We need a tracked bomb disposal robot for police and army bomb squads. They want something that drives up to a suspect object by radio, looks at it, picks it up or fires a disruptor at it, while the people stay well back. We build to order, one squad at a time, about 60 a year. We're a sheet-metal and machining shop with two fitters on each build, and one mould tool is all we can take on.

It has to pass a 750 mm doorway and climb public stairs up to 35° with 200 mm risers. It should do at least 2.5 km/h on the flat. It travels in a van bay 2 m long and 1.5 m high, ready to drive out, and must weigh under 250 kg. The arm must lift 11 kg at full stretch, with the jaws at least 1.2 m ahead of the tracks, and also hold that load out to the side. The jaws must take a case 250 mm wide. The main camera has to look down on a table, so I want its lens at 1.3 m or higher when needed. If power fails, the load must not drop and the robot must not roll back down the stairs.

It carries two of the squads' own disruptors: 34 mm barrel, 475 mm long, 1.5 kg each, with an M36 collar near the breech. The operator must not be able to swap their leads by mistake, and a fault in the driving electronics must not fire one. It works outdoors in rain and dust to IP54, for two hours at about 300 W on average. Squads must be able to change the batteries without touching the arm.

---

## What stairs, doorway and reach ask

I plan on 220 kg. Stairs of 35° pull back with 220 × 9.81 × sin 35° = 1,240 N. Risers of 200 mm put the nosings 200/sin 35° = 349 mm apart along the slope.

Stretched, the arm holds 11 kg at 1.737 m from the shoulder: 11 × 9.81 × 1.737 = 187 N·m. Its own parts add an estimated 280 N·m.

Positions below count y rearward from the hull's datum and z up from the ground.

## The main choices

| Question | Chosen | Rejected, and why |
|---|---|---|
| Climbing | Two fixed belts with a raised front idler | Tilting track ends add powered, sealed joints in the dirt, and these stairs don't need them |
| Belt's rear end | Last road wheel at y = 580, behind the drive wheel | Ending at the drive wheel (y = 470) tips over backwards, as worked out below |
| Arm joints | Worm gearboxes | Linear actuators reach dead centre before 180°, and the elbow swings 210°. Planetary gears alone leave the load to a brake |
| High camera | Three-stage lifting column | A fixed mast holds 5 kg of head 470 mm higher on stairs, which costs about 7 mm of a thin tipping margin |

## Staying upright on the stairs

The centre of mass is estimated at y = -10, 320 mm up. At 35° its plumb line meets the ground line at -10 + 320 × tan 35° = 214. With ground contact to y = 580, the rearmost loaded nosing is never ahead of 580 - 349 = 231, so 17 mm remain. Contact ending at y = 470 would give 121, and the robot would tip.

The idler's axis is 332 mm up, well above a riser. Nose-up at 35°, the column's foot clears the floor by about 135 mm and the radio box by 170 mm.

Width is 410 mm of hull plus, on each side, a 20 mm rail, a 5 mm axle collar and a 90 mm wheel: 640 mm.

Each belt is rubber cured round an endless aramid carcass. Lugs on its inner side sit in the gaps of a 20 mm star plate, so the drive doesn't depend on friction in mud. Both tracks come from the one mould.

## An arm that folds and locks

The links are 430 and 450 mm long, and the hand reaches 707 mm from the wrist to the middle of the pads. They fold for the van. The hand also extends by 150 mm, which pushes the jaws straight forward without moving three joints together.

Turret, shoulder, elbow and wrist share one gearbox design in three sizes. A single-start worm with a diameter quotient of 12 has a lead angle of 4.8°, so it locks at rest. The price is an efficiency of 0.34 from rest, hence large motors. A running worm may not lock, so all four motors also have spring brakes. A 600 N gas spring acts 50 mm from the shoulder's axis with the arm level, and gives back 30 N·m.

| Axis | Asked | Given |
|---|---|---|
| Track, each | 1,240 N × 0.1 m / 2 = 62 N·m, plus rolling loss | 43 × 2 through the chain, rated 82 N·m |
| Turret | (187 + 280) × sin 20° = 160 N·m at most on a 20° side slope | 24 × 40 × 0.34 = 326 N·m, held to 240 by its driver |
| Shoulder | 187 + 280 - 30 = 437 N·m | 36 × 40 × 0.34 = 490 N·m |
| Elbow | about 279 N·m | 326 N·m |
| Wrist pitch | about 150 N·m | 13 × 40 × 0.34 = 177 N·m |
| Extension | Hand level and fully out, the load hangs 507 mm beyond guides 70 mm apart: with the gripper about 2.1 kN on the guides, × 0.2 = 420 N. Drawing in, the screw's 52 mm offset adds to that: 420 / (1 - 0.2 × 2 × 52 / 70) = 600 N | 500 N rated, 1,000 N peak |
| Wrist roll | 11 kg, 100 mm off axis: 11 N·m | 25 N·m |
| Grip | 108 N of load | 230 N a pad, enough from friction 0.24 |
| Mast lift | 5 kg: 49 N | 200 N |
| Camera pan | bearing friction | 3 N·m |
| Camera tilt | 1 kg × 113 mm: 1.1 N·m | 3 N·m |

Side load sizes the structure. Without a current limit the turret would peak at 423 N·m and push 1,040 N sideways at jaws held close in. With the hand hanging, that twists the forearm by 1,040 × 0.737 = 766 N·m. Closed box tubes suit this. Dowels at the flanges of shoulder, elbow and wrist carry the torque, and bonded doublers back the flanges of both tubes. I estimate 28 kN on each elbow bearing, against a static rating of 71 kN.

## Jaws between two barrels

A screw pulls a bronze crosshead that rocks both fingers. Tongues on the crosshead run in the palm, so a load on one finger doesn't bend the screw. Fully open, the hooked jaws stand 300 mm apart.

The barrels are clamped beside the gripper, and each recoils into a polyurethane buffer. Their safety unit sits on the hand. Its supply passes the stop button and a separate arming key. The firing leads lie in no loom and cross no joint. The unit's two firing sockets have three and four pins, the right lead is too short for the left breech, and the left lead is tied beside its own.

## Pieces and how we make them

At 60 a year only the track earns a mould.

| Pieces | Material | Process, and what it asks |
|---|---|---|
| Hull sides, tub, rim | aluminium 5052-H32 | Laser, tub folded, welded, painted; threads masked |
| Wheels, hubs, drums, gear covers | aluminium 6061-T6 | Turning; bearing seats to JS6 |
| Gear housings, most brackets, the hand's blocks | aluminium 6061-T6 | Milling; rounded inner corners |
| Upper arm, forearm | aluminium 6061-T6 box | Sawing, then holes on the mill |
| Extension ram, finger links | aluminium 7075-T6 | Turned tube; laser-cut plate |
| Axles, output shafts, spur gears | steel 42CrMo4 | Turning; gears hobbed and hardened |
| Crosshead, ram lug | phosphor bronze | Milling; they slide on metal |
| Ram guides | acetal | Turning |
| Tracks | rubber CR | Moulding; the mould parts in the belt's middle plane |

Bought: motors, worms with matched wheels, bearings, slewing ring, lifting column, cameras, radio, switchgear and batteries.

## Power and cables

Two 12 V, 38 Ah lead-acid batteries hold 912 Wh nominal; the mission takes 600 Wh. They feed a 100 A breaker, a contactor and fuses. Two hooded vents let their gas out.

One loom rises through the turret's hollow shaft to a round connector on the elbow. A second runs over the wrist in a free loop. Slip rings serve gripper and camera head. The deck's covers close on foam gaskets, and the worm gearboxes on lip seals.

## Building and servicing it

1. Weld and paint the hull; fit axles, trays, motors and chains.
2. Fit wheels and belts, then the mast.
3. Build the front deck with turret, upper arm and elbow on a stand, hoist it on, slide it back so that the turret motor's brake passes under the rim, and plug it in at the hatch.
4. Add forearm and wrist, then the hand, which is built aside.
5. Lower the batteries in and close the covers.

The batteries have their own hatch behind the arm. With them and their two posts out, the board tray slides back into their bay.

## Check against the brief

- **Doorway:** met, 640 mm.
- **Van:** met, 1,650 mm long and 1,276 mm high with the arm folded.
- **Mass:** not yet shown; adding up the pieces gives nearer 230 kg than the planned 220, only 8% under the limit and without the roll's brake, so weigh the first one with it in.
- **Stairs:** torque met; a safe margin against tipping missed so far, as 17 mm is thin: to be tested. The robot must face uphill both ways. On stairs the controller must also keep the arm stretched out low ahead, to bring the centre of mass forward; how far has to be worked out from weighed parts, and it takes room on landings. At the foot of the stairs the arm must be raised while the hull tilts, or it strikes the steps.
- **Speed:** met; 80 rpm × 0.628 m = 0.84 m/s, or 3.0 km/h.
- **Reach:** met, 1,357 mm ahead of the tracks.
- **11 kg at full stretch:** met on estimated arm masses; the shoulder has the least to spare, 12%. To the side, arm and load tip with about 30 kg·m against 58.
- **Case of 250 mm:** met, 300 mm, with the hand extended so that the jaws reach past the muzzles.
- **Lens height:** met, 1,439 mm raised.
- **Power failure:** met for the tracks, where each brake holds 4 × 20 × 2 = 160 N·m against 62, and for turret, shoulder, elbow and wrist pitch, whose brakes hold at least 0.2 × 70 × 40 = 560 N·m against 437 at most. Missed for wrist roll: it has no brake, and a load held off its axis could turn the gripper. As the load may be a bomb, the roll's motor must get a spring brake too. The gripper is full, so its case must grow for it, and the shoulder's 12% must then be worked out again. Grip and extension have no brake and rely on the friction of their screws: to be tested. The grip's M10 screw climbs 1.5 mm in 28 mm of thread, or 0.05, and the extension's Tr14x2 screw 2 mm in 41 mm, or 0.05 as well, against a friction of about 0.1 for greased steel on bronze, so both should lock. With a lead of 4 mm the extension would climb 0.11, and could run down with the load.
- **Disruptors:** mounting and lead mix-up met; recoil and electronic faults to be tested.
- **IP54 and two hours:** to be tested; lead-acid gives less than nominal at this rate. The battery's discharge curve must show 25 Ah at 300 / 24 = 12.5 A, or larger batteries must go in.
- **Battery change:** met; the hatch starts at y = -40 and the batteries at y = -17, while the folded arm's elbow gearbox ends at y = -92.
- **60 a year, one mould:** one mould met, as only the tracks are moulded. 60 a year with two fitters on each build isn't shown: count the hours of the first build.
- **Radio:** range not shown; the squads must say how far back they stand, and it must be tested from there.

Weak spots still open:
- The radio hangs unguarded at the rear, which leads the way down stairs. It needs a guard.
- The gripper rolls past the barrels only with the jaws under 80 mm apart, and the controller must enforce that.
- Drawing the hand in while it holds 11 kg level takes more than the extension's rated force, so it can only be done briefly. A full stroke takes 150 / 10 = 15 s: the motor's maker must confirm 600 N for that long, or the motor must grow.
- Under the full 1,040 N of side load with the gripper rolled by 90°, the crosshead's tongues would come to about their yield, and one corner of the forearm's mouth would pass its yield at the surface. So the turret driver's current limit holds the peak to 240 N·m, still 1.5 times the 160 asked, which cuts the side load to 240 / 423 = 57%. Both places still need a load test.

The model that follows doesn't yet have the roll's brake, the radio's guard or the arm's position for stairs. We can't release the robot until all three are in, the stair position is proven, the extension's motor is confirmed, and the load test and every test left open in the check against the brief are passed.

design.py (build123d, millimetres) builds the pieces and their assembly, and ends with product, the parts list, where each made piece names the folder of its shop programs. Its other words: bodies: what moves as one, the first standing still; joins: how the copies of a body hold; joints: a tree, each at 0 in the pose drawn; loops: pins that close a linkage; couples: gears, screws, belts and cables; order: each copy with the way it comes from, and how far; show: about six seconds of the product at work; yearly: how many are made in a year; spec: the ratings, loads, sizes and flows of such a product; drives: what moves each axis; tools: tool points with their payload; harnesses: wires and cables with their ends, holds and runs, cut to length; tolerances: datums, sizes and fits that matter, by piece. Part 1 of 7:

FILE: design.py
"""Tracked bomb disposal robot: two tracks, an arm of seven motions with two disruptors, and a camera mast."""

from collections import namedtuple
from functools import cache
from math import acos, atan, atan2, cos, degrees, dist, hypot, pi, radians, sin, sqrt, tan

from build123d import *


X, Y, Z = Vector(1, 0, 0), Vector(0, 1, 0), Vector(0, 0, 1)
SIDES = (-1, 1)
CENTRE = [(0, 0)]
FINE = 1.5  # pitch of ring nuts, stub axles and glands
PITCH = {3: 0.5, 4: 0.7, 5: 0.8, 6: 1, 8: 1.25, 10: 1.5, 12: 1.75, 16: FINE, 20: FINE}  # ISO 261
CLEAR = {3: 3.4, 4: 4.5, 5: 5.5, 6: 6.6, 8: 9, 10: 11}  # ISO 273, medium
HEAD = {3: 5.5, 4: 7, 5: 8.5, 6: 10, 8: 13, 10: 16}  # ISO 4762
LEAD_IN = 0.5
PLAY = 0.04  # comes off pilots and spigots
PRESS, LIGHT_PRESS = 0.02, 0.01  # interference of a bearing in its housing (N6) and on its shaft (k6)
SLIP, SHIM = 0.02, 0.5  # play of a seat that slides or is bonded; a shim as drawn


def polar(radius, angle, about=(0, 0)):
    return about[0] + radius * cos(radians(angle)), about[1] + radius * sin(radians(angle))


def circle(diameter, count, start=0):
    return [polar(diameter / 2, start + 360 * k / count) for k in range(count)]


def grid(us, vs):
    return [(u, v) for u in us for v in vs]


def spot(origin, z=Z, x=None):
    """A place whose Z, and X if given, point the given ways."""
    return Plane(origin, x_dir=x if x is not None else Y if abs(z.X) > 0.9 else X, z_dir=z).location


def on(way, level, points=CENTRE):
    """Places on the face that looks along way and lies at level; the points give the other two coordinates."""
    k = [abs(c) for c in way].index(1)
    return [spot((*p[:k], level, *p[k:]), way) for p in points]


# ---- Hull. The robot faces -Y; left is -X.
HULL_HALF, SIDE_T, TUB_T, TUB_BEND = 205, 10, 5, 8
HULL_IN = HULL_HALF - SIDE_T
NOSE_Y, CHIN_Y, TAIL_Y = -520, -460, 560
BELLY_Z, KNEE_Z, WALL_TOP = 100, 235, 352
FLOOR_Z = BELLY_Z + TUB_T
TAIL_BEVEL = 45
HULL_LINE = [(NOSE_Y, WALL_TOP), (NOSE_Y, KNEE_Z), (CHIN_Y, BELLY_Z), (TAIL_Y - TAIL_BEVEL, BELLY_Z), (TAIL_Y, BELLY_Z + TAIL_BEVEL), (TAIL_Y, WALL_TOP)]
RIM_T, RIM_W, DECK_T, HATCH_T = 10, 30, 12, 6
GASKET_W, GASKET_T, REBATE = 6, 4, 2.7  # the covers seat on metal, and squeeze the foam by a third
DECK_Z = WALL_TOP + RIM_T
DECK_TOP = DECK_Z + DECK_T
SEAM_Y = (-40, 430)  # between front deck, battery hatch and rear deck
RIM_X, SEAM_LAP = 188, 14
WELD_LEG = 5  # the rim stands back by so much on the sides, and is welded to them from outside: no bead lies under its screws
OPENINGS = [(NOSE_Y + RIM_W, SEAM_Y[0] - SEAM_LAP), (SEAM_Y[0] + SEAM_LAP, SEAM_Y[1] - SEAM_LAP), (SEAM_Y[1] + SEAM_LAP, TAIL_Y - RIM_W)]
DECK_SCREWS = grid((-RIM_X, RIM_X), (-440, -330, -220, -70)) + grid((-110, 0, 110), (NOSE_Y + 18,))
HATCH_SCREWS = grid((-RIM_X, RIM_X), (-15, 195, 405))
REAR_DECK_SCREWS = grid((-RIM_X, RIM_X), (455,)) + grid((-80, 150), (TAIL_Y - 18,))
HANDLE_X, HANDLE_Z, BAIL_DROP = 73, 322, 66
HANDLE_SCREWS = grid((-44, 44), (-14, 16))
DRIVE_CAMERA, CAMERA_NUT_H = (-207, -488, 443), 5
CAMERA_POST_SCREWS = grid((-191, -165), (DRIVE_CAMERA[1] + 8,))
DECK_SOCKET, DECK_SOCKET_H = [(-56, -472)], 20  # the shoulder's motor swings over it
TAIL_GLAND = [(-20, 300)]
TAIL_VENTS, VENT_THREAD = [(125, 185), (95, 318)], 40  # inlet and outlet for the batteries' gas, for which EN 62485-2 asks 5.1 cm2 each
PANEL = STOP_BUTTON, KEY_SWITCH, CHARGE_SOCKET, ARMING_KEY = grid((135, 80, 30, -90), (492,))
PANEL_HOLE = 22.5  # IEC 60947-5-1

# ---- Running gear
TRACK_X, TRACK_W, BELT_T, CLEATS, CLEAT_H = 275, 80, 8, 46, 12
LUG_W, LUG_H, LUG_WAY = 24, 12, 28  # drive lugs along the belt's middle, two to a cleat
LUG_ROOT, LUG_TIP, LUG_ROUND, LUG_PLAY = 20, 9, 4, 0.8
CORD_W, CORD_T, CORD_COVER = 74, 1, 1.5  # the belt's tension member, and the rubber on its inner side
FIRST_CLEAT = 8  # along the belt, from where it meets the idler
WHEEL_D, WHEEL_FLANGE, WHEEL_W, FLANGE_T = 100, 116, 90, 4
WHEEL_Z = WHEEL_D / 2 + BELT_T + CLEAT_H
WHEEL_STEP = 206  # the last wheel stands behind the drive wheel, where stairs need it: the footprint is fixed at its longest
ROAD_WHEELS = [(-450 + WHEEL_STEP * k, WHEEL_Z) for k in range(6)]
IDLER, DRIVE = (-510, 332), (470, 270)
DRUM_D, STAR_T, STAR_POCKETS = 196, 20, 20
WHEEL_BEARING, AXLE_BEARING = (17, 40, 12), (25, 52, 15)  # 6203, 6205
OUTER_SEAT, WHEEL_FLOAT = 66, 0.4
CLIP_GROOVE = OUTER_SEAT + WHEEL_BEARING[2] + WHEEL_FLOAT
RAIL_T, AXLE_COLLAR, AXLE_FLAT, AXLE_GUARD, GUARD_SLOT, GUARD_THREAD = 20, 5, 12, (52, 24), 21.5, 11.5
RAIL_SCREWS = [(y + WHEEL_STEP / 2, 124) for y, _ in ROAD_WHEELS[:-1]]
HUB, HUB_D, HUB_L, HUB_CAP_T = (-30, 220), 130, 105, 6
BEAM_SLOPE, BEAM_L, BEAM_H, BEAM_W, BEAM_SCREWS = 8.5, 340, 32, 40, (22, 48)
BEAM_ANGLES = (-BEAM_SLOPE, 180 + BEAM_SLOPE)
POSTS = [polar(BEAM_L, a, HUB) for a in BEAM_ANGLES]
HUB_SCREWS, HUB_CAP_SCREWS = circle(112, 4, 45), circle(84, 2, 90)
CARRIER_SCREWS, CARRIER_L, CARRIER_TRAVEL, JACK_Y, JACK_SCREWS = (80, 126), 152, 12, 174, (-16, 16)  # behind the idler
JACK_DROP = 12
AXLE_SPIGOT, AXLE_SCREWS, DRUM_SCREWS = 62, circle(80, 4, 45), circle(60, 6)
DRUM_WEB, AXLE_FLANGE, TRACTION_D, TRACTION_L = 10, 10, 100, 265
CHAIN_PITCH, CHAIN_TEETH, CHAIN_CENTRES, CHAIN_X = 12.7, (13, 26), 165.8, 166.6  # ISO 606 08B, 46 links, which would be taut at 166.2
MOTOR_ANGLE = {-1: 215, 1: 177}  # where each traction motor lies, seen from its axle
MOUNT_H, MOUNT_T, MOUNT_SCREWS, TRACTION_SCREWS = 50, 10, grid((-18, 0), (-57,)) + grid((0, 20), (57,)), grid((-16, 16), (-28, 28))
MOUNT_FOOT, MOUNT_TRAVEL = 29, (-1, 5)  # the mount slides away from the axle to tension the chain
WASHER = (8.4, 16, 1.6)  # ISO 7089 M8
TRACTION_KEY, SPROCKET_SCREW = (6, 6, 25), on(X, 18.5, [(0, 14)])

# ---- Batteries and electronics
BATTERY, BATTERY_X, BATTERY_Y, FRAME_T, STRAP_SCREWS = (165, 197, 170), 91, 82, 5, grid((0,), (-32, 32))
BATTERY_STAYS, POST_FLATS = [(x, BATTERY_Y + y) for x, y in STRAP_SCREWS], 12
BATTERY_PAD, PAD_SQUEEZE, BATTERY_PLAY, LINER_T = 10, 3, 1.1, 1.5  # for cases that are 2 mm over or under size
STRAP_Z = FLOOR_Z + BATTERY[2] + BATTERY_PAD - PAD_SQUEEZE
MOUNT_RUBBER, TRAY_T = 15, 4
TRAY_Z = FLOOR_Z + MOUNT_RUBBER
TRAY_TOP = TRAY_Z + TRAY_T
BOARD_TRAY, POWER_TRAY = (-172, 172, -432, -66), (-172, 172, 196, 292)
BOARD_TRAY_FEET, POWER_TRAY_FEET = grid((-160, 160), (-422, -76)), grid((-160, 160), (206, 282))
BOARD, BOARD_T, BOARD_SPACER = (140, 90), 1.6, 8
BOARD_HOLES, DRIVER_INLET = grid((-65, 65), (-40, 40)), (-59, -12)
INLET_PEGS = [(DRIVER_INLET[0] + 6.17 * s, DRIVER_INLET[1] - 6.025) for s in SIDES]  # Molex Mega-Fit 76829
DRIVERS, CONTROLLER = [(-95, -365), (-95, -255), (-95, -145)], (98, -190)
AMPLIFIERS, CONTACTOR, BREAKER, FUSE_BLOCK = [(-122, 244), (122, 244)], (10, 244), (60, 244), (-50, 244)
UNIT_SIZES = {"Traction amplifier": (62, 32), "Contactor": (46, 55), "Main breaker": (46, 38), "Fuse block": (70, 32)}
CAN = ["CANH", "CANL"]
DRIVER_PLUGS = {"J1": ["+24V", "GND"], "J2": [f"M{n}{pole}" for n in (1, 2, 3, 4) for pole in "AB"], "J3": ["GND", *CAN]}
CONTROLLER_PLUGS = {"J1": ["KEYED", "GND"], "J2": ["+24V", "RUN", "RUN", "COIL", "ARMING", "GND", *CAN], "J3": ["GND", *CAN],
                    "J4": ["GND", "ARM_12V", "GND", *CAN, "ARM_VIDEO", "GND", "AIM_VIDEO", "GND", "ARMED"],
                    "J5": ["+12V", "GND", "VIDEO", "GND", "ZOOM_VIDEO", "GND", "RX", "TX", "ZOOM", "PAN_POT", "TILT_POT", "LIFT_POT", "POT_FEED", "GND"], "J6": ["DRIVE_12V", "GND", "DRIVE_VIDEO", "GND"]}
UNIT_SCREWS = [(0, -40), (0, 40)]
TRAY_UNITS = [*AMPLIFIERS, CONTACTOR, BREAKER, FUSE_BLOCK]

# ---- Worm gearboxes: Z is the output axis, the worm lies along X on the -Y side, the motor at -X. Inside
WORM_RATIO, WORM_QUOTIENT, WORM_LENGTH, PRESSURE_ANGLE, BACKLASH = 40, 12, 16, 20, 0.08  # the worm's length and the backlash in modules
HELIX = degrees(atan(1 / WORM_QUOTIENT))  # under 5 degrees: at rest the worm locks itself
WORM_BACKLASH, THROAT = 0.05, 0.8  # in modules: what the worm's thread is thinned by, and the wheel's addendum in its throat
DOWEL_D, DOWEL_ANGLES, KEY_ANGLES, BRAKE_L = 8, (60, 120, 240, 300), (0, 180), 25
END_SPIGOT, COVER_SPIGOT, MOTOR_FACE_T, ENCODER_ROOM = 4, 4, 6, 9


class Gearbox(namedtuple("Gearbox", "module half cover reach radius room face hub way bearing seal nut key worm_bearing screw corner cap adapter shaft splines flange bolts bolt pilot motor tail wheel_shim worm_shim")):
    """half, cover: half the housing's width and a cover's thickness; reach: half the worm box; way: the shaft's bore; shaft, splines: the motor's serration; tail: what the ring nut has more."""

    centres = property(lambda g: g.module * (WORM_RATIO + WORM_QUOTIENT) / 2)
    axial_module = property(lambda g: g.module / cos(radians(HELIX)))
    worm_d = property(lambda g: round(2 * g.centres - WORM_RATIO * g.axial_module, 2))
    side = property(lambda g: g.half + g.cover)
    seat = property(lambda g: g.hub + g.bearing[2])
    output = property(lambda g: g.side + 1 + g.flange[1])
    nut_length = property(lambda g: g.side + ENCODER_ROOM + g.tail - g.seat)
    cover_screws = property(lambda g: [polar((g.radius + g.room / 2) / 2, a) for a in (-30, 30, 90, 150, 210)])
    end_screws = property(lambda g: grid((-g.corner, g.corner), (-g.corner, g.corner)))
    flange_screws = property(lambda g: circle(g.bolts, 6, 30))
    flange_dowels = property(lambda g: [polar(g.bolts / 2, a) for a in DOWEL_ANGLES])
    grip = property(lambda g: (g.adapter + END_SPIGOT - 3) / 2)  # of each shaft in the coupling
    head_y = property(lambda g: g.seal[0] / 2 + 16)
    head_screws = property(lambda g: grid((-12, 12), (g.head_y,)))


LARGE = Gearbox(module=3, half=32, cover=12, reach=56, radius=73, room=128, face=26, hub=15, way=28, bearing=(50, 80, 20), seal=(56, 70, 8), nut=45, key=(14, 9, 28),
                worm_bearing=(20, 47, 14), screw=5, corner=25.5, cap=7, adapter=15, shaft=17, splines=32, flange=(96, 12), bolts=80, bolt=8, pilot=50, motor=(60, 60, 135), tail=0,
                wheel_shim=(50, 62, SHIM), worm_shim=(37, 47, SHIM))
MEDIUM = Gearbox(module=2.5, half=27, cover=10, reach=48, radius=66, room=108, face=22, hub=13, way=22, bearing=(40, 68, 19), seal=(45, 55, 4), nut=35, key=(12, 8, 25),
                 worm_bearing=(17, 40, 12), screw=5, corner=21.5, cap=7, adapter=15, shaft=14, splines=31, flange=(96, 10), bolts=80, bolt=8, pilot=50, motor=(52, 52, 115), tail=0,
                 wheel_shim=(40, 50, SHIM), worm_shim=(28, 40, SHIM))
SMALL = Gearbox(module=2, half=22, cover=10, reach=39, radius=53, room=86, face=18, hub=10.5, way=14, bearing=(30, 55, 17), seal=(35, 45, 4), nut=25, key=(8, 7, 20),
                worm_bearing=(12, 32, 10), screw=4, corner=17.5, cap=4, adapter=13, shaft=12, splines=30, flange=(62, 8), bolts=48, bolt=6, pilot=30, motor=(42, 46, 85), tail=12,
                wheel_shim=(30, 42, SHIM), worm_shim=(22, 32, SHIM))
GREASE_PORTS = {LARGE: on(-Z, -LARGE.half, [(0, -83)]), SMALL: on(Z, SMALL.half, [(0, -60)])}  # they open on the worm, beside the mesh

# ---- Arm
TURRET_Y, TURRET_Z, TURRET_T = -290, DECK_TOP + 11, 15
RING_BORE, RING_RACE, RING_D, RING_H = 140, 210, 270, 30
TURRET_SCREWS, RING_SCREWS = circle(180, 8, 22.5), circle(246, 8, 22.5)
TURRET_HUB_D, TURRET_HUB_H, TURRET_PILOT = 200, 35, 40
BUSH_FLANGE = (46, 2)  # of the loom's sealing bush, sunk flush under the shoulder's motor
TURRET_SEAL = (TURRET_HUB_D, 220, DECK_T)  # lies flush with the deck, so that rain runs off it
TURRET_GEAR_Z = TURRET_Z - TURRET_HUB_H - MEDIUM.output
FOOT, FOOT_SCREWS = 80, [(-16, 0), (48, 0)]  # the medium housing's foot
FOOT_DOWEL, FOOT_DOWELS = (10, 24), [(-24, -16), (56, 16)]  # at the elbow they carry the turret's twist: 6 kN each at its motor's full 423 N m
STAY_SCREWS = grid((-12, 44), (165,))
SHOULDER_X, SHOULDER_BACK, LUG_T, LUG_SCREWS = 43, 90, 16, grid((-42, 42), (-58, 66))  # a straight driver passes encoder and flange
UPPER_ARM, ELBOW_BACK, ELBOW_ASIDE = 430, 16, 7
FOREARM, WRIST_DROP = 450, 30
WRIST_POSE = 5  # the hand hangs so far ahead of plumb
UPPER_TUBE, FORE_TUBE = (60, 100, 5), (50.8, 101.6, 3.2)  # the second is 2 x 4 x 1/8 inch
ARM_HEEL, ACCESS_D, ACCESS_SCREWS, LID_T = 62, 17, [(-54, 0), (54, 0)], 2
DOUBLER_T, DOUBLER_L, FLANGE_GRIP, DOUBLER_SCREWS = 12, 112, 10, circle(MEDIUM.bolts, 6)  # inside each tube, behind the joint's flange
NECK_H, NECK_TENON, NECK_SCREWS = 40, 70, grid((-15, 15), (-12, -58))
UPPER_TUBE_TOP = UPPER_ARM - FOOT - NECK_H
FORE_MOUTH, WRIST_TAIL, TAIL_TOP, TAIL_ROUND, TAIL_ROWS = 56, 190, -29, 12, (-175, -140, -105, -70)  # the wrist's tail passes the hand's twist to the forearm's floor and sides
TAIL_SCREWS, TAIL_SIDE_SCREWS = grid(TAIL_ROWS[::3], (-12, 12)), grid(TAIL_ROWS, (TAIL_TOP + 12,))
FORE_COVER, FORE_WINDOW, FORE_WINDOW_D = -195, [(-212, 8)], 50  # a finger hole at the wrist motor's plug, round so that the tube bears its twist
GREASE_PLUG_X, PLUG_SLOT, ELBOW_SEAM = -46, 11.5, -12
TOP_BOX_H, TOP_BOX_SCREWS, TOP_SOCKET = 26, grid((-20, 20), (-26, 56)), (10, 22)
SOCKET_FLANGE_T, ARM_SOCKET_SCREWS, HEAD_SOCKET_SCREWS = 2.5, grid((-11, 11), (-11, 11)), grid((-8.5, 8.5), (-8.5, 8.5))  # flanged sockets go in wired, without turning
STRUT_X, STRUT_FOOT, STRUT_TOP = -140, (35, 58), (-14, 332)  # its pins, from the shoulder's axis; at dead centre the gas spring has stroke to spare
STRUT_POST_SCREWS, STRUT_PIN_SCREW = (-165, -127), [(-17, 0)]
DOME_Y, DOME_X, DOME_BLOCK, DOME_SCREWS = 92, -92, 26, grid((-14, 14), (-9, 9))
DOME_LOCK = [(DOME_X + 37, 0)]  # a set screw keeps the camera's aim

# ---- Hand: from the wrist's axis, hanging along -Z
CHEEK_T, CHEEK_R, BRIDGE_Z, BRIDGE_T, CLAMP_H = 12, 35, -88, 14, 33
HEAD_Z = BRIDGE_Z - BRIDGE_T
CASE_TOP, CASE_END, CASE_WALL = HEAD_Z - CLAMP_H, -338, 8
BRACKET_END = CASE_END - CLAMP_H
BUSH_HEAD, BUSH_LIP, WIPER = 6, 1.7, (36, 44, 4)  # a lip of the barrel bracket traps the guide bush and the ram's wiper
TUBE_END = BRACKET_END + 2 + BUSH_HEAD
TUBE_FLAT, SLOT_GASKET_T = 22.5, 5  # the screw case squeezes the gasket round the slot by 30%
SCREW_SHIM, SCREW_FLOAT = (10, 16, 1), 0.15  # the shim is picked to leave the lead screw that end play
SCREW_SHOULDER = CASE_TOP - 1 - SCREW_FLOAT - SCREW_SHIM[2]
CHEEK_SCREWS = grid((-47, 47), (-24, 14))
CHEEK_DOWEL = (6, 20)  # through the wrist's flange and the drive cheek
HEAD_SCREWS = [(-98, 24), (-98, 80), (56, 80)]
CASE, CASE_SCREWS, CASE_LID_SCREWS = (-42, 68, 26, 76), [(16, 46), (52, 46)], grid((-4, 34), (CASE_TOP - 4, CASE_END + 4))
GUIDE_D, GUIDE_BORE, RAM_D, RAM_BORE, STROKE = 50, 40, 36, 13, 150
RAM_TOP, PISTON_H, RAM_FLAT, CABLE_HOLE_Z = -120, 20, 15, -150
RAM_LUG, RAM_LUG_W, RAM_LUG_SCREWS = (-178, -156), 14, grid((0,), (-161.7, -172.3))
LEAD_SCREW, EXTENSION_MOTOR, EXTENSION_TEETH, LEAD = (-23, 52), (-73, 52), 50, 2  # so fine a lead locks itself
GEAR_FLOOR, EXTENSION_SCREWS = HEAD_Z - 21, circle(35, 4, 45)
EXTENSION_SOCKET = on(Y, 16, [(0, -70)])
CLAMP_SCREW_X, CAP_DEPTH, CAP_COLLAR = (-33, 33), 33, 65
SPOT_FACE = PANEL_DEPTH = 0.8
COLLAR_SCREW = on(-Y, SPOT_FACE - CAP_COLLAR / 2, [(0, CLAMP_H / 2)])
BARREL_X, BARREL_Y, BARREL_D, BARREL_L, BREECH_L, BARREL_CLAMP_H = 78, -45, 34, 400, 75, 58
BARREL_RISE = {-1: 0, 1: 22}
BARREL_SEAT, BARREL_CAP_T, BARREL_SCREWS = 34, 26, grid((-27, 27), (-27,))
COLLAR_D, COLLAR_T, BUFFER_D, BUFFER_L = 44, 8, 42, 34  # in recoil a barrel slides 11 mm at most against the clamp's grip, its collar squeezing the buffer
COLLAR_THREAD = 36  # raised on the barrel, so that the collar's 34.4 bore passes over the muzzle
AIM_FOOT_T, AIM_SCREWS = 3, grid((0, 12), (-9,))
SAFETY_CASE, SAFETY_T, SAFETY_SCREWS = (-CHEEK_R, CHEEK_R, -86, -32), 30, grid((-27, 27), (-40,))
SAFETY_SOCKETS, M8_SOCKET_H = grid((23,), (-24, 0, 24)), 9  # left barrel, right barrel, supply
CONDUIT_X, CONDUIT_Y, CONDUIT_RISE, CONDUIT_RUN, CONDUIT_D, CONDUIT_T = -106, 2, 45, 48, 42, 3
CONDUIT_R = (CASE_TOP - CASE_END) / 2 - CONDUIT_RISE
CONDUIT_LINE, CONDUIT_BEND = [(0, CONDUIT_RISE + 26), (0, 0), (48, 0)], 4
CONDUIT_ENDS, CONDUIT_SCREWS = circle(2 * CONDUIT_R, 2, 90), grid((22, 40), (0,))
ROLL_BEARING, PAN_BEARING, ROLL_SPAN = (25, 42, 12), (25, 42, 9), 34  # 32905 back to back, and 6905
ROLL_SEAL, ROLL_SHIM, SEAL_ROOM = (30, 42, 4.5), (25, 35, SHIM), 5  # the shim is picked to set the tapers' play
GRIPPER_TOP = BRACKET_END - 3
ROLL_Z = GRIPPER_TOP - SEAL_ROOM
ROLL_SEAT, ROLL_SHOULDER = ROLL_BEARING[1] - PRESS, 37
RING_TEETH, PINION_TEETH, SPUR_W = 51, 18, 12  # module 1, for roll and pan
SPUR_CENTRES = (RING_TEETH + PINION_TEETH) / 2
SPINDLE_KEY, SPINDLE_L = (8, 7, 12), ROLL_SPAN + SPUR_W + 7
ROLL_MOTOR, ROLL_MOTOR_SCREWS, ROLL_BLOCK = polar(SPUR_CENTRES, 57), circle(28, 4, 147), 53
PINION_BUSH, PINION_NOSE = (8.04, 10, 8), 10  # beyond the roll's pinion, the motor's shaft runs in the housing
HAND_MOTOR, HAND_ENCODER, TRANSFER_T = (28, 58), (24, 15), 12  # in both drives of the gripper the 40 W motor lies beside its gearhead
ROLL_HEAD, ROLL_FOLD, GRIP_HEAD, GRIP_FOLD = (35, 76), (-33, 0), (32, 63), (-7, -30)  # each gearhead, and where its motor lies
ROLL_PLATE_T, ROLL_PLATE_SCREWS = 3, [(-29, -39), (29, -39), (-29, 39)]
GRIPPER_TUBE, GRIPPER_L, PALM_Z, PALM_T, EAR_X = (80, 100, 3), 180, -525, 14, 25
GRIPPER_SCREWS = grid((-26, 26), (GRIPPER_TOP - 14, PALM_Z - PALM_T / 2))
GRIP_MOTOR_SCREWS, GRIPPER_DRAIN = circle(26, 2, 90), on(-Y, -GRIPPER_TUBE[1] / 2, [(0, GRIPPER_TOP - 110)])
FINGER_PIVOT, FINGER_L, FINGER_SWING, LINK_T, JAW_W = (34, -564), 152, 72, 6, 19
CRANK = polar(24, 180 - FINGER_SWING / 2)
TONGUE_W, TONGUE_ENDS, TONGUE_REACH, TONGUE_PLAY = 5, (-28, 6), 22, 0.1  # the crosshead's guides in the palm's ears
JAW_SCREWS, PAD_L, PAD_T, PAD_BEND, HOOK_L = [(-6, -62), (-1, -88)], 18, 3, 7, 34
PAD_HEEL = (-FINGER_PIVOT[0], PAD_L - FINGER_L)
PAD_LINE = [polar(HOOK_L - 4, 90 - FINGER_SWING, PAD_HEEL), PAD_HEEL, (PAD_HEEL[0], -FINGER_L)]  # fully open, the hooks' backs stand parallel, 300 apart

# ---- Mast and head
MAST_X, MAST_PLATE_T, COLUMN, COLUMN_FOOT, COLUMN_H, LIFT = -188, 12, 80, 200, 420, 610
MAST_Y = TAIL_Y + MAST_PLATE_T + COLUMN / 2
MAST_SCREWS, COLUMN_SCREWS = grid((-128, -80), (180, 250, 320)), grid((-25, 25), (18, 122))
SPEAKER, MICROPHONE_Z, MICROPHONE_ARM, MICROPHONE_LEAN = (-11, 348), 235, 115, 30
RADIO, RADIO_SCREWS, ANTENNA, WHIP = (-40, 75, 205, 190, 385), grid((-25, 25), (178, 397)), (58, 226), (10, 230)
COLUMN_SOCKET, RADIO_SOCKET, AUDIO_SOCKET, SOCKET_H = (0, 20), (100, 225), (60, 210), 14
COLUMN_WELL = 85  # holds the socket of the column's own cable, and the slack of the slip ring's lead
SPINDLE_Z, SPINDLE_NECK, SPINDLE_SCREWS = COLUMN_FOOT + COLUMN_H + 4, 25, circle(46, 4, 45)
PAN_Z = SPINDLE_Z + SPINDLE_NECK
PAN_HALF, PAN_DEPTH, PAN_STEP, PAN_H, PAN_WALL, PAN_LEDGE = 65, 48, 31, 108, 6, 53
PAN_LID_SCREWS, HEAD_SOCKET = grid((-59, 59), (-42, 42)), (24, 16)
SERVO_SCREWS = grid((-10, 10), (-27,))
TILT_Z, STIRRUP_HALF, STIRRUP_TOP, STIRRUP_T, STIRRUP_W, STIRRUP_BEND = 67, 69, 70, 4, 60, 5
TILT_HUB_SCREWS, TILT_FLAT = circle(22, 2), 3.97
TILT_BUSH_D, TILT_COLLAR, TILT_WASHER = 11, 3.8, (8.1, 16, 2)  # bush and washer hold the stirrup on its pivot, with 0.2 of end play
ZOOM_X, LAMP_X, CAMERA_SCREWS = -38, 40, (-18, 18)

# ---- Cable tie mounts, each in its carrier's coordinates; X is the cable's way
TIES = {
    "Left hull side": [spot((SIDE_T, y, z), X) for y, z in ((160, 145), (-90, 150), (-200, 170), (-310, 170), (-80, 310), (130, 310), (340, 310))],
    "Right hull side": [spot((0, y, z), -X) for y, z in ((-90, 150), (160, 145), (400, 145), (480, 160))],
    "Board tray": [spot((x, y, TRAY_T), Z, Y) for x, y in ((0, -190), (0, -125))],
    "Front deck": [spot((x, y, 0), -Z, Y) for x, y in ((100, -130), (150, -400), (150, -200))],
    "Turret plate": [spot((98, -12, TURRET_T), Z, Y)],
    "Upper arm": [spot((-UPPER_TUBE[0] / 2, y, z), -X, Z) for y, z in ((18, 180), (30, 255))],
    "Forearm": [spot((0, -290, FORE_TUBE[1] / 2), Z, Y)],
    "Dome bracket": [spot((36, 0, DOME_BLOCK), Z, X)],
    "Extension head": [spot((x, 88, -16), Y, X) for x in (42, -48)],
    "Upper clamp": [spot((-32, -26, -CLAMP_H), -Z, X)],
    "Screw case": [spot((64, 58, -250), -X, Z)],
}
UPPER_GROMMET, FORE_GROMMET, CASE_GROMMET = [(12, 115)], [(0, -160)], [(56, -292)]
CASE_VENT = on(X, CASE[1], [(56, -316)])  # breathes for the ram


# ---- Features. Each works on the BuildPart that calls it.
CUT = Mode.SUBTRACT
UP = (Align.CENTER, Align.CENTER, Align.MIN)


def outline(*corners):
    """A polygon; a third number rounds that corner."""
    if sum(a[0] * b[1] - a[1] * b[0] for a, b in zip(corners, corners[1:] + corners[:1])) < 0:
        corners = corners[::-1]
    points, ends, edges = [Vector(*c[:2]) for c in corners], [], []
    for k, (point, corner) in enumerate(zip(points, corners)):
        ends.append((point, point))
        if len(corner) > 2 and corner[2]:
            back, ahead = (points[k - 1] - point).normalized(), (points[(k + 1) % len(points)] - point).normalized()
            half = acos(back.dot(ahead)) / 2
            ends[-1] = point + back * (corner[2] / tan(half)), point + ahead * (corner[2] / tan(half))
            edges.append(Edge.make_three_point_arc(ends[-1][0], point + (back + ahead).normalized() * (corner[2] / sin(half) - corner[2]), ends[-1][1]))
    edges += [Edge.make_line(a, b) for (_, a), (b, _) in zip(ends, ends[1:] + ends[:1]) if a != b]
    return Face(Wire(edges))


def rect(u0, u1, v0, v1, radius=0):
    return outline((u0, v0, radius), (u1, v0, radius), (u1, v1, radius), (u0, v1, radius))


def discs(diameter, points=CENTRE):
    with BuildSketch() as sketch:
        with Locations(*points):
            Circle(diameter / 2)
    return sketch.sketch


def slot(start, end, width):
    with BuildSketch() as sketch:
        SlotCenterPoint(((start[0] + end[0]) / 2, (start[1] + end[1]) / 2), end, width)
    return sketch.sketch


def hexagon(flats):
    return outline(*circle(flats / cos(pi / 6), 6))


def strip(line, thickness, radius):
    """The section of bent sheet that lies to the left of a line, with that inner radius."""
    ways = [(Vector(b) - Vector(a)).normalized() for a, b in zip(line, line[1:])]
    outer, inner = [], []
    for point, a, b in zip(line, ways[:1] + ways, ways + ways[-1:]):
        shifted, bent = Vector(point) + Z.cross(a + b) * thickness / (1 + a.dot(b)), a is not b
        outer.append((*point, (radius + thickness) * bent))
        inner.append((shifted.X, shifted.Y, radius * bent))
    return outline(*outer, *inner[::-1])


def pad(sketch, start, end, axis=Z, mode=Mode.ADD):
    """Extrudes a sketch along an axis; the sketch is drawn in the other two coordinates."""
    plane = Plane.YZ.offset(start) if axis is X else Plane.XZ.offset(-start) if axis is Y else Plane.XY.offset(start)
    extrude(plane * sketch, amount=end - start, dir=axis, mode=mode)


def turned(*corners, mode=Mode.ADD):
    """Revolves (diameter, z) about Z; a third number chamfers that corner."""
    points, line = [Vector(c[0] / 2, c[1]) for c in corners], []
    for k, (point, corner) in enumerate(zip(points, corners)):
        beside = (points[k - 1], points[(k + 1) % len(points)])
        line += [point + (other - point).normalized() * corner[2] for other in beside] if len(corner) > 2 else [point]
    revolve(Plane.XZ * outline(*[(p.X, p.Y) for p in line]), Axis.Z, mode=mode)


def bosses(places, diameter, height):
    with Locations(*places):
        Cylinder(diameter / 2, height, align=UP)


def stepped_holes(places, *steps):
    """Cuts a hole of (diameter, depth) corners at each place."""
    section = outline((0, 0), *[(diameter / 2, -depth) for diameter, depth in steps], (0, -steps[-1][1]))
    with Locations(*places):
        add(Solid.revolve(Plane.XZ * section, 360, Axis.Z), mode=CUT)


def holes(places, diameter, depth, lead_in=0):
    stepped_holes(places, (diameter + 2 * lead_in, 0), (diameter, lead_in), (diameter, depth))


def tapped(places, size, depth):
    """Blind threads, drilled three pitches deeper."""
    core = size - PITCH[size]
    stepped_holes(places, (size, 0), (size, depth), (core, depth), (core, depth + 3 * PITCH[size]))


def counterbored(places, size, depth, sink):
    stepped_holes(places, (HEAD[size] + 1, 0), (HEAD[size] + 1, sink), (CLEAR[size], sink), (CLEAR[size], depth))


def countersunk(places, size, depth):
    """For ISO 10642 heads."""
    holes(places, CLEAR[size], depth, (2.24 * size - CLEAR[size]) / 2)


def keyway(bore, key, start, end):
    """In a hub, toward +X, to DIN 6885."""
    pad(rect(0, keyway_top(bore, key), -key[0] / 2, key[0] / 2), start, end, mode=CUT)


def keyway_top(bore, key):
    return key_floor(bore, key) + key[1] + 0.3


def key_floor(shaft, key):
    return shaft / 2 - round(1.2 * key[1]) / 2


def keyseat(shaft, key, z, side=1):
    """In a shaft, toward +X or -X, to DIN 6885; the key sits tight in it (P9)."""
    half = (key[2] - key[0]) / 2
    pad(slot((0, z - half), (0, z + half), key[0]), *sorted((side * key_floor(shaft, key), side * shaft)), X, CUT)


def square_keyseat(shaft, key, z, side=1):
    """For a square-ended key, which bears along its whole length."""
    keyseat(shaft, (*key[:2], key[2] + key[0]), z, side)


def gear_outline(module, teeth):
    """Involute teeth, the first on +X."""
    pitch, alpha = module * teeth / 2, radians(PRESSURE_ANGLE)
    base, root, tip = pitch * cos(alpha), pitch - 1.25 * module, pitch + module
    low = max(root, base)
    radii = (low, (3 * low + 2 * tip) / 5, tip)
    half = [degrees((pi / 2 - BACKLASH) / teeth + tan(alpha) - alpha - tan(acos(base / r)) + acos(base / r)) for r in radii]
    edges, step = [], 360 / teeth
    for k in range(teeth):
        rise, fall = ([polar(r, k * step + way * h) for r, h in zip(radii, half)] for way in SIDES)
        feet = polar(root, k * step - half[0]), polar(root, k * step + half[0])
        edges += [Edge.make_three_point_arc(*rise), Edge.make_line(rise[2], fall[2]), Edge.make_three_point_arc(*fall[::-1]), Edge.make_line(feet[1], polar(root, (k + 1) * step - half[0]))]
        if low > root:
            edges += [Edge.make_line(feet[0], rise[0]), Edge.make_line(fall[0], feet[1])]
    return Face(Wire(edges))


def wraps(wheels):
    """For a belt that runs anticlockwise round wheels (centre, radius): the angles at which it meets and leaves each."""
    leaves = [degrees(atan2(b[1] - a[1], b[0] - a[0]) - acos((r - s) / dist(a, b))) for (a, r), (b, s) in zip(wheels, wheels[1:] + wheels[:1])]
    return [(leaves[k - 1], leaves[k - 1] + (leaves[k] - leaves[k - 1]) % 360) for k in range(len(wheels))]


def belt_outline(wheels, grow):
    arcs = [[polar(r + grow, a, centre) for a in (meet, (meet + leave) / 2, leave)] for (centre, r), (meet, leave) in zip(wheels, wraps(wheels))]
    return Face(Wire([edge for arc, following in zip(arcs, arcs[1:] + arcs[:1]) for edge in (Edge.make_three_point_arc(*arc), Edge.make_line(arc[2], following[0]))]))


def belt_stations(wheels, count, first=0):
    """Evenly spaced (point, outward angle, number of the wheel or None) along a belt."""
    spans, angles = [], wraps(wheels)
    for k, ((centre, r), (meet, leave)) in enumerate(zip(wheels, angles)):
        other, s = wheels[(k + 1) % len(wheels)]
        spans += [radians(leave - meet) * r, dist(polar(r, leave, centre), polar(s, leave, other))]
    stations = []
    for n in range(count):
        run, k = (first + n * sum(spans) / count) % sum(spans), 0
        while run > spans[k]:
            run, k = run - spans[k], k + 1
        (centre, r), (meet, leave) = wheels[k // 2], angles[k // 2]
        angle = meet + degrees(run / r)
        stations.append((polar(run, leave + 90, polar(r, leave, centre)), leave, None) if k % 2 else (polar(r, angle, centre), angle, k // 2))
    return stations


def phase(stations, wheel):
    """The angle of the middle lug or roller on a wheel."""
    angles = sorted(a for _, a, k in stations if k == wheel)
    return angles[len(angles) // 2]


TRACK_WHEELS = [(IDLER, WHEEL_D / 2), (ROAD_WHEELS[0], WHEEL_D / 2), (ROAD_WHEELS[-1], WHEEL_D / 2), (DRIVE, DRUM_D / 2)]
CORD_LINE = CORD_COVER + CORD_T / 2
CORD_WHEELS = [(centre, radius + CORD_LINE) for centre, radius in TRACK_WHEELS]
LUG_PITCH = pi * (DRUM_D + 2 * CORD_LINE) / STAR_POCKETS  # the cord is 92 of the star's pitches long
TRACK_STATIONS = belt_stations(CORD_WHEELS, 2 * CLEATS, FIRST_CLEAT)
CHAIN_WHEELS = [((x, 0), CHAIN_PITCH / 2 / sin(pi / teeth)) for x, teeth in zip((CHAIN_CENTRES, 0), CHAIN_TEETH)]
CHAIN_STATIONS = belt_stations(CHAIN_WHEELS, 46)


# ---- Hull
def make_hull_side(side):
    """Drawn in the robot's Y and Z, through its thickness along X."""
    motor = Pos(*polar(CHAIN_CENTRES, MOTOR_ANGLE[side], DRIVE)) * Rot(Z=MOTOR_ANGLE[side])
    with BuildPart() as piece:
        pad(outline(HULL_LINE[0], *[(*p, TUB_BEND + TUB_T) for p in HULL_LINE[1:-1]], HULL_LINE[-1]), 0, SIDE_T, X)
        for diameter, points in (
            (AXLE_SPIGOT + 0.3, [DRIVE]),
            (8, [(DRIVE[0] + u, DRIVE[1] + v) for u, v in AXLE_SCREWS] + [tuple((motor * Pos(u, side * v)).position)[:2] for u, v in MOUNT_SCREWS]),
            (10, RAIL_SCREWS + [(IDLER[0] + y, IDLER[1] - JACK_DROP) for y in CARRIER_SCREWS]),
            (6, [(IDLER[0] + JACK_Y, IDLER[1] - JACK_DROP + z) for z in JACK_SCREWS]),
            (CLEAR[8], [(HUB[0] + u, HUB[1] + v) for u, v in HUB_SCREWS]),
        ):
            holes(on(X, SIDE_T, points), diameter, SIDE_T)
        tapped(TIES["Left hull side" if side < 0 else "Right hull side"], 4, 5)
    return piece.part


def make_hull_tub():
    with BuildPart() as piece:
        pad(strip(HULL_LINE, TUB_T, TUB_BEND), -HULL_IN, HULL_IN, X)
        holes(on(-Y, NOSE_Y, [(s * HANDLE_X + u, HANDLE_Z + v) for s in SIDES for u, v in HANDLE_SCREWS]), 5, TUB_T)
        holes(on(Y, TAIL_Y, MAST_SCREWS), CLEAR[6], TUB_T)
        holes(on(Y, TAIL_Y, TAIL_GLAND), 16, TUB_T)
        holes(on(Y, TAIL_Y, TAIL_VENTS), VENT_THREAD + 0.5, TUB_T)
        holes(on(-Z, BELLY_Z, BOARD_TRAY_FEET + POWER_TRAY_FEET), 5, TUB_T)
        holes(on(-Z, BELLY_Z, BATTERY_STAYS), CLEAR[6], TUB_T)
    return piece.part


def opening(number, margin=0):
    (front, back), half = OPENINGS[number], HULL_HALF - RIM_W + margin
    return rect(-half, half, front - margin, back + margin, 6 + margin)


def make_hull_rim():
    """Each opening has a rebate for its gasket, inside the screws."""
    with BuildPart() as piece:
        pad(rect(WELD_LEG - HULL_HALF, HULL_HALF - WELD_LEG, NOSE_Y, TAIL_Y, 3), 0, RIM_T)
        for number in range(len(OPENINGS)):
            pad(opening(number), 0, RIM_T, mode=CUT)
            pad(opening(number, GASKET_W), RIM_T - REBATE, RIM_T, mode=CUT)
        holes(on(Z, RIM_T, DECK_SCREWS + HATCH_SCREWS + REAR_DECK_SCREWS), 8, RIM_T)
    return piece.part


def make_gasket(number):
    """Closed-cell EPDM, self-adhesive."""
    with BuildPart() as piece:
        pad(opening(number, GASKET_W) - opening(number), 0, GASKET_T)
    return piece.part


def make_mast_doubler():
    (left, foot), (right, top) = MAST_SCREWS[0], MAST_SCREWS[-1]
    with BuildPart() as piece:
        pad(rect(left - 12, right + 12, foot - 12, top + 12, 6), -RIM_T, 0, Y)
        holes(on(Y, 0, MAST_SCREWS), 6, RIM_T)
    return piece.part


def make_front_deck():
    with BuildPart() as piece:
        pad(rect(-HULL_HALF, HULL_HALF, NOSE_Y, SEAM_Y[0] - 0.5, 3), 0, DECK_T)
        holes(on(Z, DECK_T, [(0, TURRET_Y)]), TURRET_SEAL[1], DECK_T, LEAD_IN)
        countersunk(on(Z, DECK_T, DECK_SCREWS + [(x, TURRET_Y + y) for x, y in RING_SCREWS + STAY_SCREWS]), 8, DECK_T)
        countersunk(on(-Z, 0, CAMERA_POST_SCREWS), 8, DECK_T)
        holes(on(Z, DECK_T, DECK_SOCKET), 16, DECK_T)
        tapped(TIES["Front deck"], 4, 5)
    return piece.part


def make_battery_hatch():
    with BuildPart() as piece:
        pad(rect(-HULL_HALF, HULL_HALF, SEAM_Y[0] + 0.5, SEAM_Y[1] - 0.5, 3), 0, HATCH_T)
        holes(on(Z, HATCH_T, HATCH_SCREWS), CLEAR[8], HATCH_T)
    return piece.part


def make_rear_deck():
    with BuildPart() as piece:
        pad(rect(-HULL_HALF, HULL_HALF, SEAM_Y[1] + 0.5, TAIL_Y, 3), 0, HATCH_T)
        holes(on(Z, HATCH_T, REAR_DECK_SCREWS), CLEAR[8], HATCH_T)
        holes(on(Z, HATCH_T, PANEL), PANEL_HOLE, HATCH_T)
    return piece.part


def make_camera_post():
    """Its origin lies under the drive camera."""
    foot = DECK_TOP - DRIVE_CAMERA[2]
    with BuildPart() as piece:
        pad(outline((4, foot), (54, foot), (54, foot + 26, 4), (26, 0, 2), (-21, 0, 2), (-21, foot + 30, 4)), -16, 16, Y)
        tapped(on(-Z, foot, [(x - DRIVE_CAMERA[0], y - DRIVE_CAMERA[1]) for x, y in CAMERA_POST_SCREWS]), 8, 15)
        tapped(on(Z, 0), 10, 14)
    return piece.part


def make_battery_frame():
    across, along = (size / 2 + BATTERY_PLAY for size in BATTERY[:2])
    with BuildPart() as piece:
        pad(rect(-184, 184, -BATTERY[1] / 2 - 10, BATTERY[1] / 2 + 10, 6), 0, FRAME_T)
        for x in (-BATTERY_X, BATTERY_X):
            pad(rect(x - across, x + across, -along, along, 3), 0, FRAME_T, mode=CUT)
        holes(on(Z, FRAME_T, STRAP_SCREWS), CLEAR[6], FRAME_T)
    return piece.part


def make_battery_liner():
    """Takes up the play between frame and case."""
    across, along = (size / 2 + BATTERY_PLAY for size in BATTERY[:2])
    with BuildPart() as piece:
        pad(rect(-across, across, -along, along, 3), 0, FRAME_T)
        pad(rect(LINER_T - across, across - LINER_T, LINER_T - along, along - LINER_T, 3 - LINER_T), 0, FRAME_T, mode=CUT)
    return piece.part


def make_battery_post():
    length = STRAP_Z - FLOOR_Z - FRAME_T
    with BuildPart() as piece:
        pad(hexagon(POST_FLATS), 0, length)
        tapped(on(Z, length) + on(-Z, 0), 6, 13)
    return piece.part


def make_battery_strap():
    with BuildPart() as piece:
        pad(rect(-110, 110, -45, 45, 10), 0, FRAME_T)
        holes(on(Z, FRAME_T, STRAP_SCREWS), CLEAR[6], FRAME_T)
    return piece.part


def make_battery_pad():
    with BuildPart() as piece:
        pad(rect(-40, 40, -40, 40, 5), -BATTERY_PAD, 0)
    return piece.part


def make_board_tray():
    """With its two rear screws out, it slides off the front keepers into the emptied battery bay: the arm stays on."""
    with BuildPart() as piece:
        pad(rect(*BOARD_TRAY, 8), 0, TRAY_T)
        holes(on(Z, TRAY_T, BOARD_TRAY_FEET[1::2]), CLEAR[5], TRAY_T)
        for x, y in BOARD_TRAY_FEET[::2]:
            pad(slot((x, y), (x, y - 20), 7.6), 0, TRAY_T, mode=CUT)
        holes(on(Z, TRAY_T, [(x + u, y + v) for x, y in [*DRIVERS, CONTROLLER] for u, v in BOARD_HOLES]), 3, TRAY_T)
        holes(TIES["Board tray"], 4, TRAY_T)
    return piece.part


def make_board(pegs=()):
    with BuildPart() as piece:
        pad(rect(-BOARD[0] / 2, BOARD[0] / 2, -BOARD[1] / 2, BOARD[1] / 2), 0, BOARD_T)
        holes(on(Z, BOARD_T, BOARD_HOLES), 3.2, BOARD_T)
        if pegs:
            holes(on(Z, BOARD_T, pegs), 3, BOARD_T)
    return piece.part


def make_power_tray():
    with BuildPart() as piece:
        pad(rect(*POWER_TRAY, 8), 0, TRAY_T)
        holes(on(Z, TRAY_T, POWER_TRAY_FEET), CLEAR[5], TRAY_T)
        holes(on(Z, TRAY_T, [(x + u, y + v) for x, y in TRAY_UNITS for u, v in UNIT_SCREWS]), 4, TRAY_T)
    return piece.part


# ---- Running gear. Round pieces have Z pointing away from the hull.
def make_track_carcass():
    with BuildPart() as piece:
        pad(belt_outline(TRACK_WHEELS, CORD_COVER + CORD_T) - belt_outline(TRACK_WHEELS, CORD_COVER), -CORD_W / 2, CORD_W / 2)
    return piece.part


def lug_flank(depth):
    """Half a lug's length, so far under the belt."""
    return (LUG_ROOT + (LUG_TIP - LUG_ROOT) * depth / LUG_H) / 2


def make_track():
    """Rubber cured round an endless carcass, drawn in the robot's Y and Z."""
    cleat = outline((BELT_T - 3, -15), (BELT_T + CLEAT_H, -9, 5), (BELT_T + CLEAT_H, 9, 5), (BELT_T - 3, 15))
    lug = outline((1.2, -lug_flank(-1.2)), (1.2, lug_flank(-1.2)), (-LUG_H, LUG_TIP / 2, LUG_ROUND), (-LUG_H, -LUG_TIP / 2, LUG_ROUND))
    places, ledges = ([Pos(*point) * Rot(Z=angle) * Pos(X=-CORD_LINE) for point, angle, _ in stations]
                      for stations in (TRACK_STATIONS, belt_stations(CORD_WHEELS, CLEATS // 2, FIRST_CLEAT + LUG_PITCH / 2)))
    with BuildPart() as piece:
        pad(belt_outline(TRACK_WHEELS, BELT_T) + [place * cleat for place in places[::2]] - belt_outline(TRACK_WHEELS, 0), -TRACK_W / 2, TRACK_W / 2)
        with Locations(*places):
            add(Solid.extrude(Pos(Z=-LUG_W / 2) * lug, Z * LUG_W))
        add(make_track_carcass(), mode=CUT)
        with Locations(*ledges):
            Box(2 * CORD_COVER + SLIP, 3, TRACK_W, mode=CUT)  # left by the ledges that hold the carcass in the mould
    return piece.part


def make_wheel_rail():
    """A pointed skid under each axle keeps stones from the belt's inner edge."""
    first, last = ROAD_WHEELS[0][0], ROAD_WHEELS[-1][0]
    under = [corner for y, _ in ROAD_WHEELS for corner in ((y - 50, 102, 12), (y - 14, 24, 10), (y + 14, 24, 10), (y + 50, 102, 12))]
    over = [corner for y, z in POSTS for corner in ((y + 44, 146, 12), (y + 16, z + 20, 12), (y - 16, z + 20, 12), (y - 44, 146, 12))]
    with BuildPart() as piece:
        pad(outline((first - 20, 146, 10), (first - 42, 92, 12), *under[1:-1], (last + 42, 92, 12), (last + 20, 146, 10), *over), 0, RAIL_T, X)
        holes(on(X, RAIL_T, ROAD_WHEELS), 16, RAIL_T)
        holes(on(X, RAIL_T, POSTS), 10, RAIL_T)
        holes(on(X, RAIL_T, RAIL_SCREWS), CLEAR[10], RAIL_T)
    return piece.part


def make_road_wheel():
    seat, width = WHEEL_BEARING[1] - PRESS, WHEEL_BEARING[2]
    near, far, groove = (WHEEL_W - LUG_WAY) / 2, (WHEEL_W + LUG_WAY) / 2, WHEEL_D - 2 * LUG_H - 4
    with BuildPart() as piece:
        turned((seat, 0, LEAD_IN), (WHEEL_FLANGE, 0, 1), (WHEEL_FLANGE, FLANGE_T), (WHEEL_D, FLANGE_T), (WHEEL_D, near), (groove, near), (groove, far), (WHEEL_D, far),
               (WHEEL_D, WHEEL_W - FLANGE_T), (WHEEL_FLANGE, WHEEL_W - FLANGE_T), (WHEEL_FLANGE, WHEEL_W, 1), (seat, WHEEL_W, LEAD_IN),
               (seat, OUTER_SEAT), (35, OUTER_SEAT), (35, width), (seat, width))
    return piece.part


def make_stub_axle():
    journal, end = WHEEL_BEARING[0], CLIP_GROOVE  # js6: the wheel is pushed on, and pulled off, with its bearings
    with BuildPart() as piece:
        turned((0, -24), (16, -24, 1.5), (16, -9), (13, -9), (13, -AXLE_COLLAR), (28, -AXLE_COLLAR), (28, -1), (22, -1), (22, 0), (journal, 0),
               (journal, end), (16.2, end), (16.2, end + 1.1), (journal, end + 1.1), (journal, end + 3.6, 0.8), (0, end + 3.6))  # groove to DIN 471
        for s in SIDES:
            pad(rect(AXLE_FLAT * s, 15 * s, -10, 10), -AXLE_COLLAR, 0, mode=CUT)
        tapped(on(-Z, -24), 8, GUARD_THREAD)
    return piece.part

def make_axle_guard():
    rim, height = AXLE_GUARD
    with BuildPart() as piece:
        turned((0, -11), (8, -11, 0.8), (8, -3), (6.2, -3), (6.2, 0), (rim, 0, LEAD_IN), (rim, height, 17), (0, height))
        pad(rect(-30, 30, -1.75, 1.75), GUARD_SLOT, height, mode=CUT)
    return piece.part
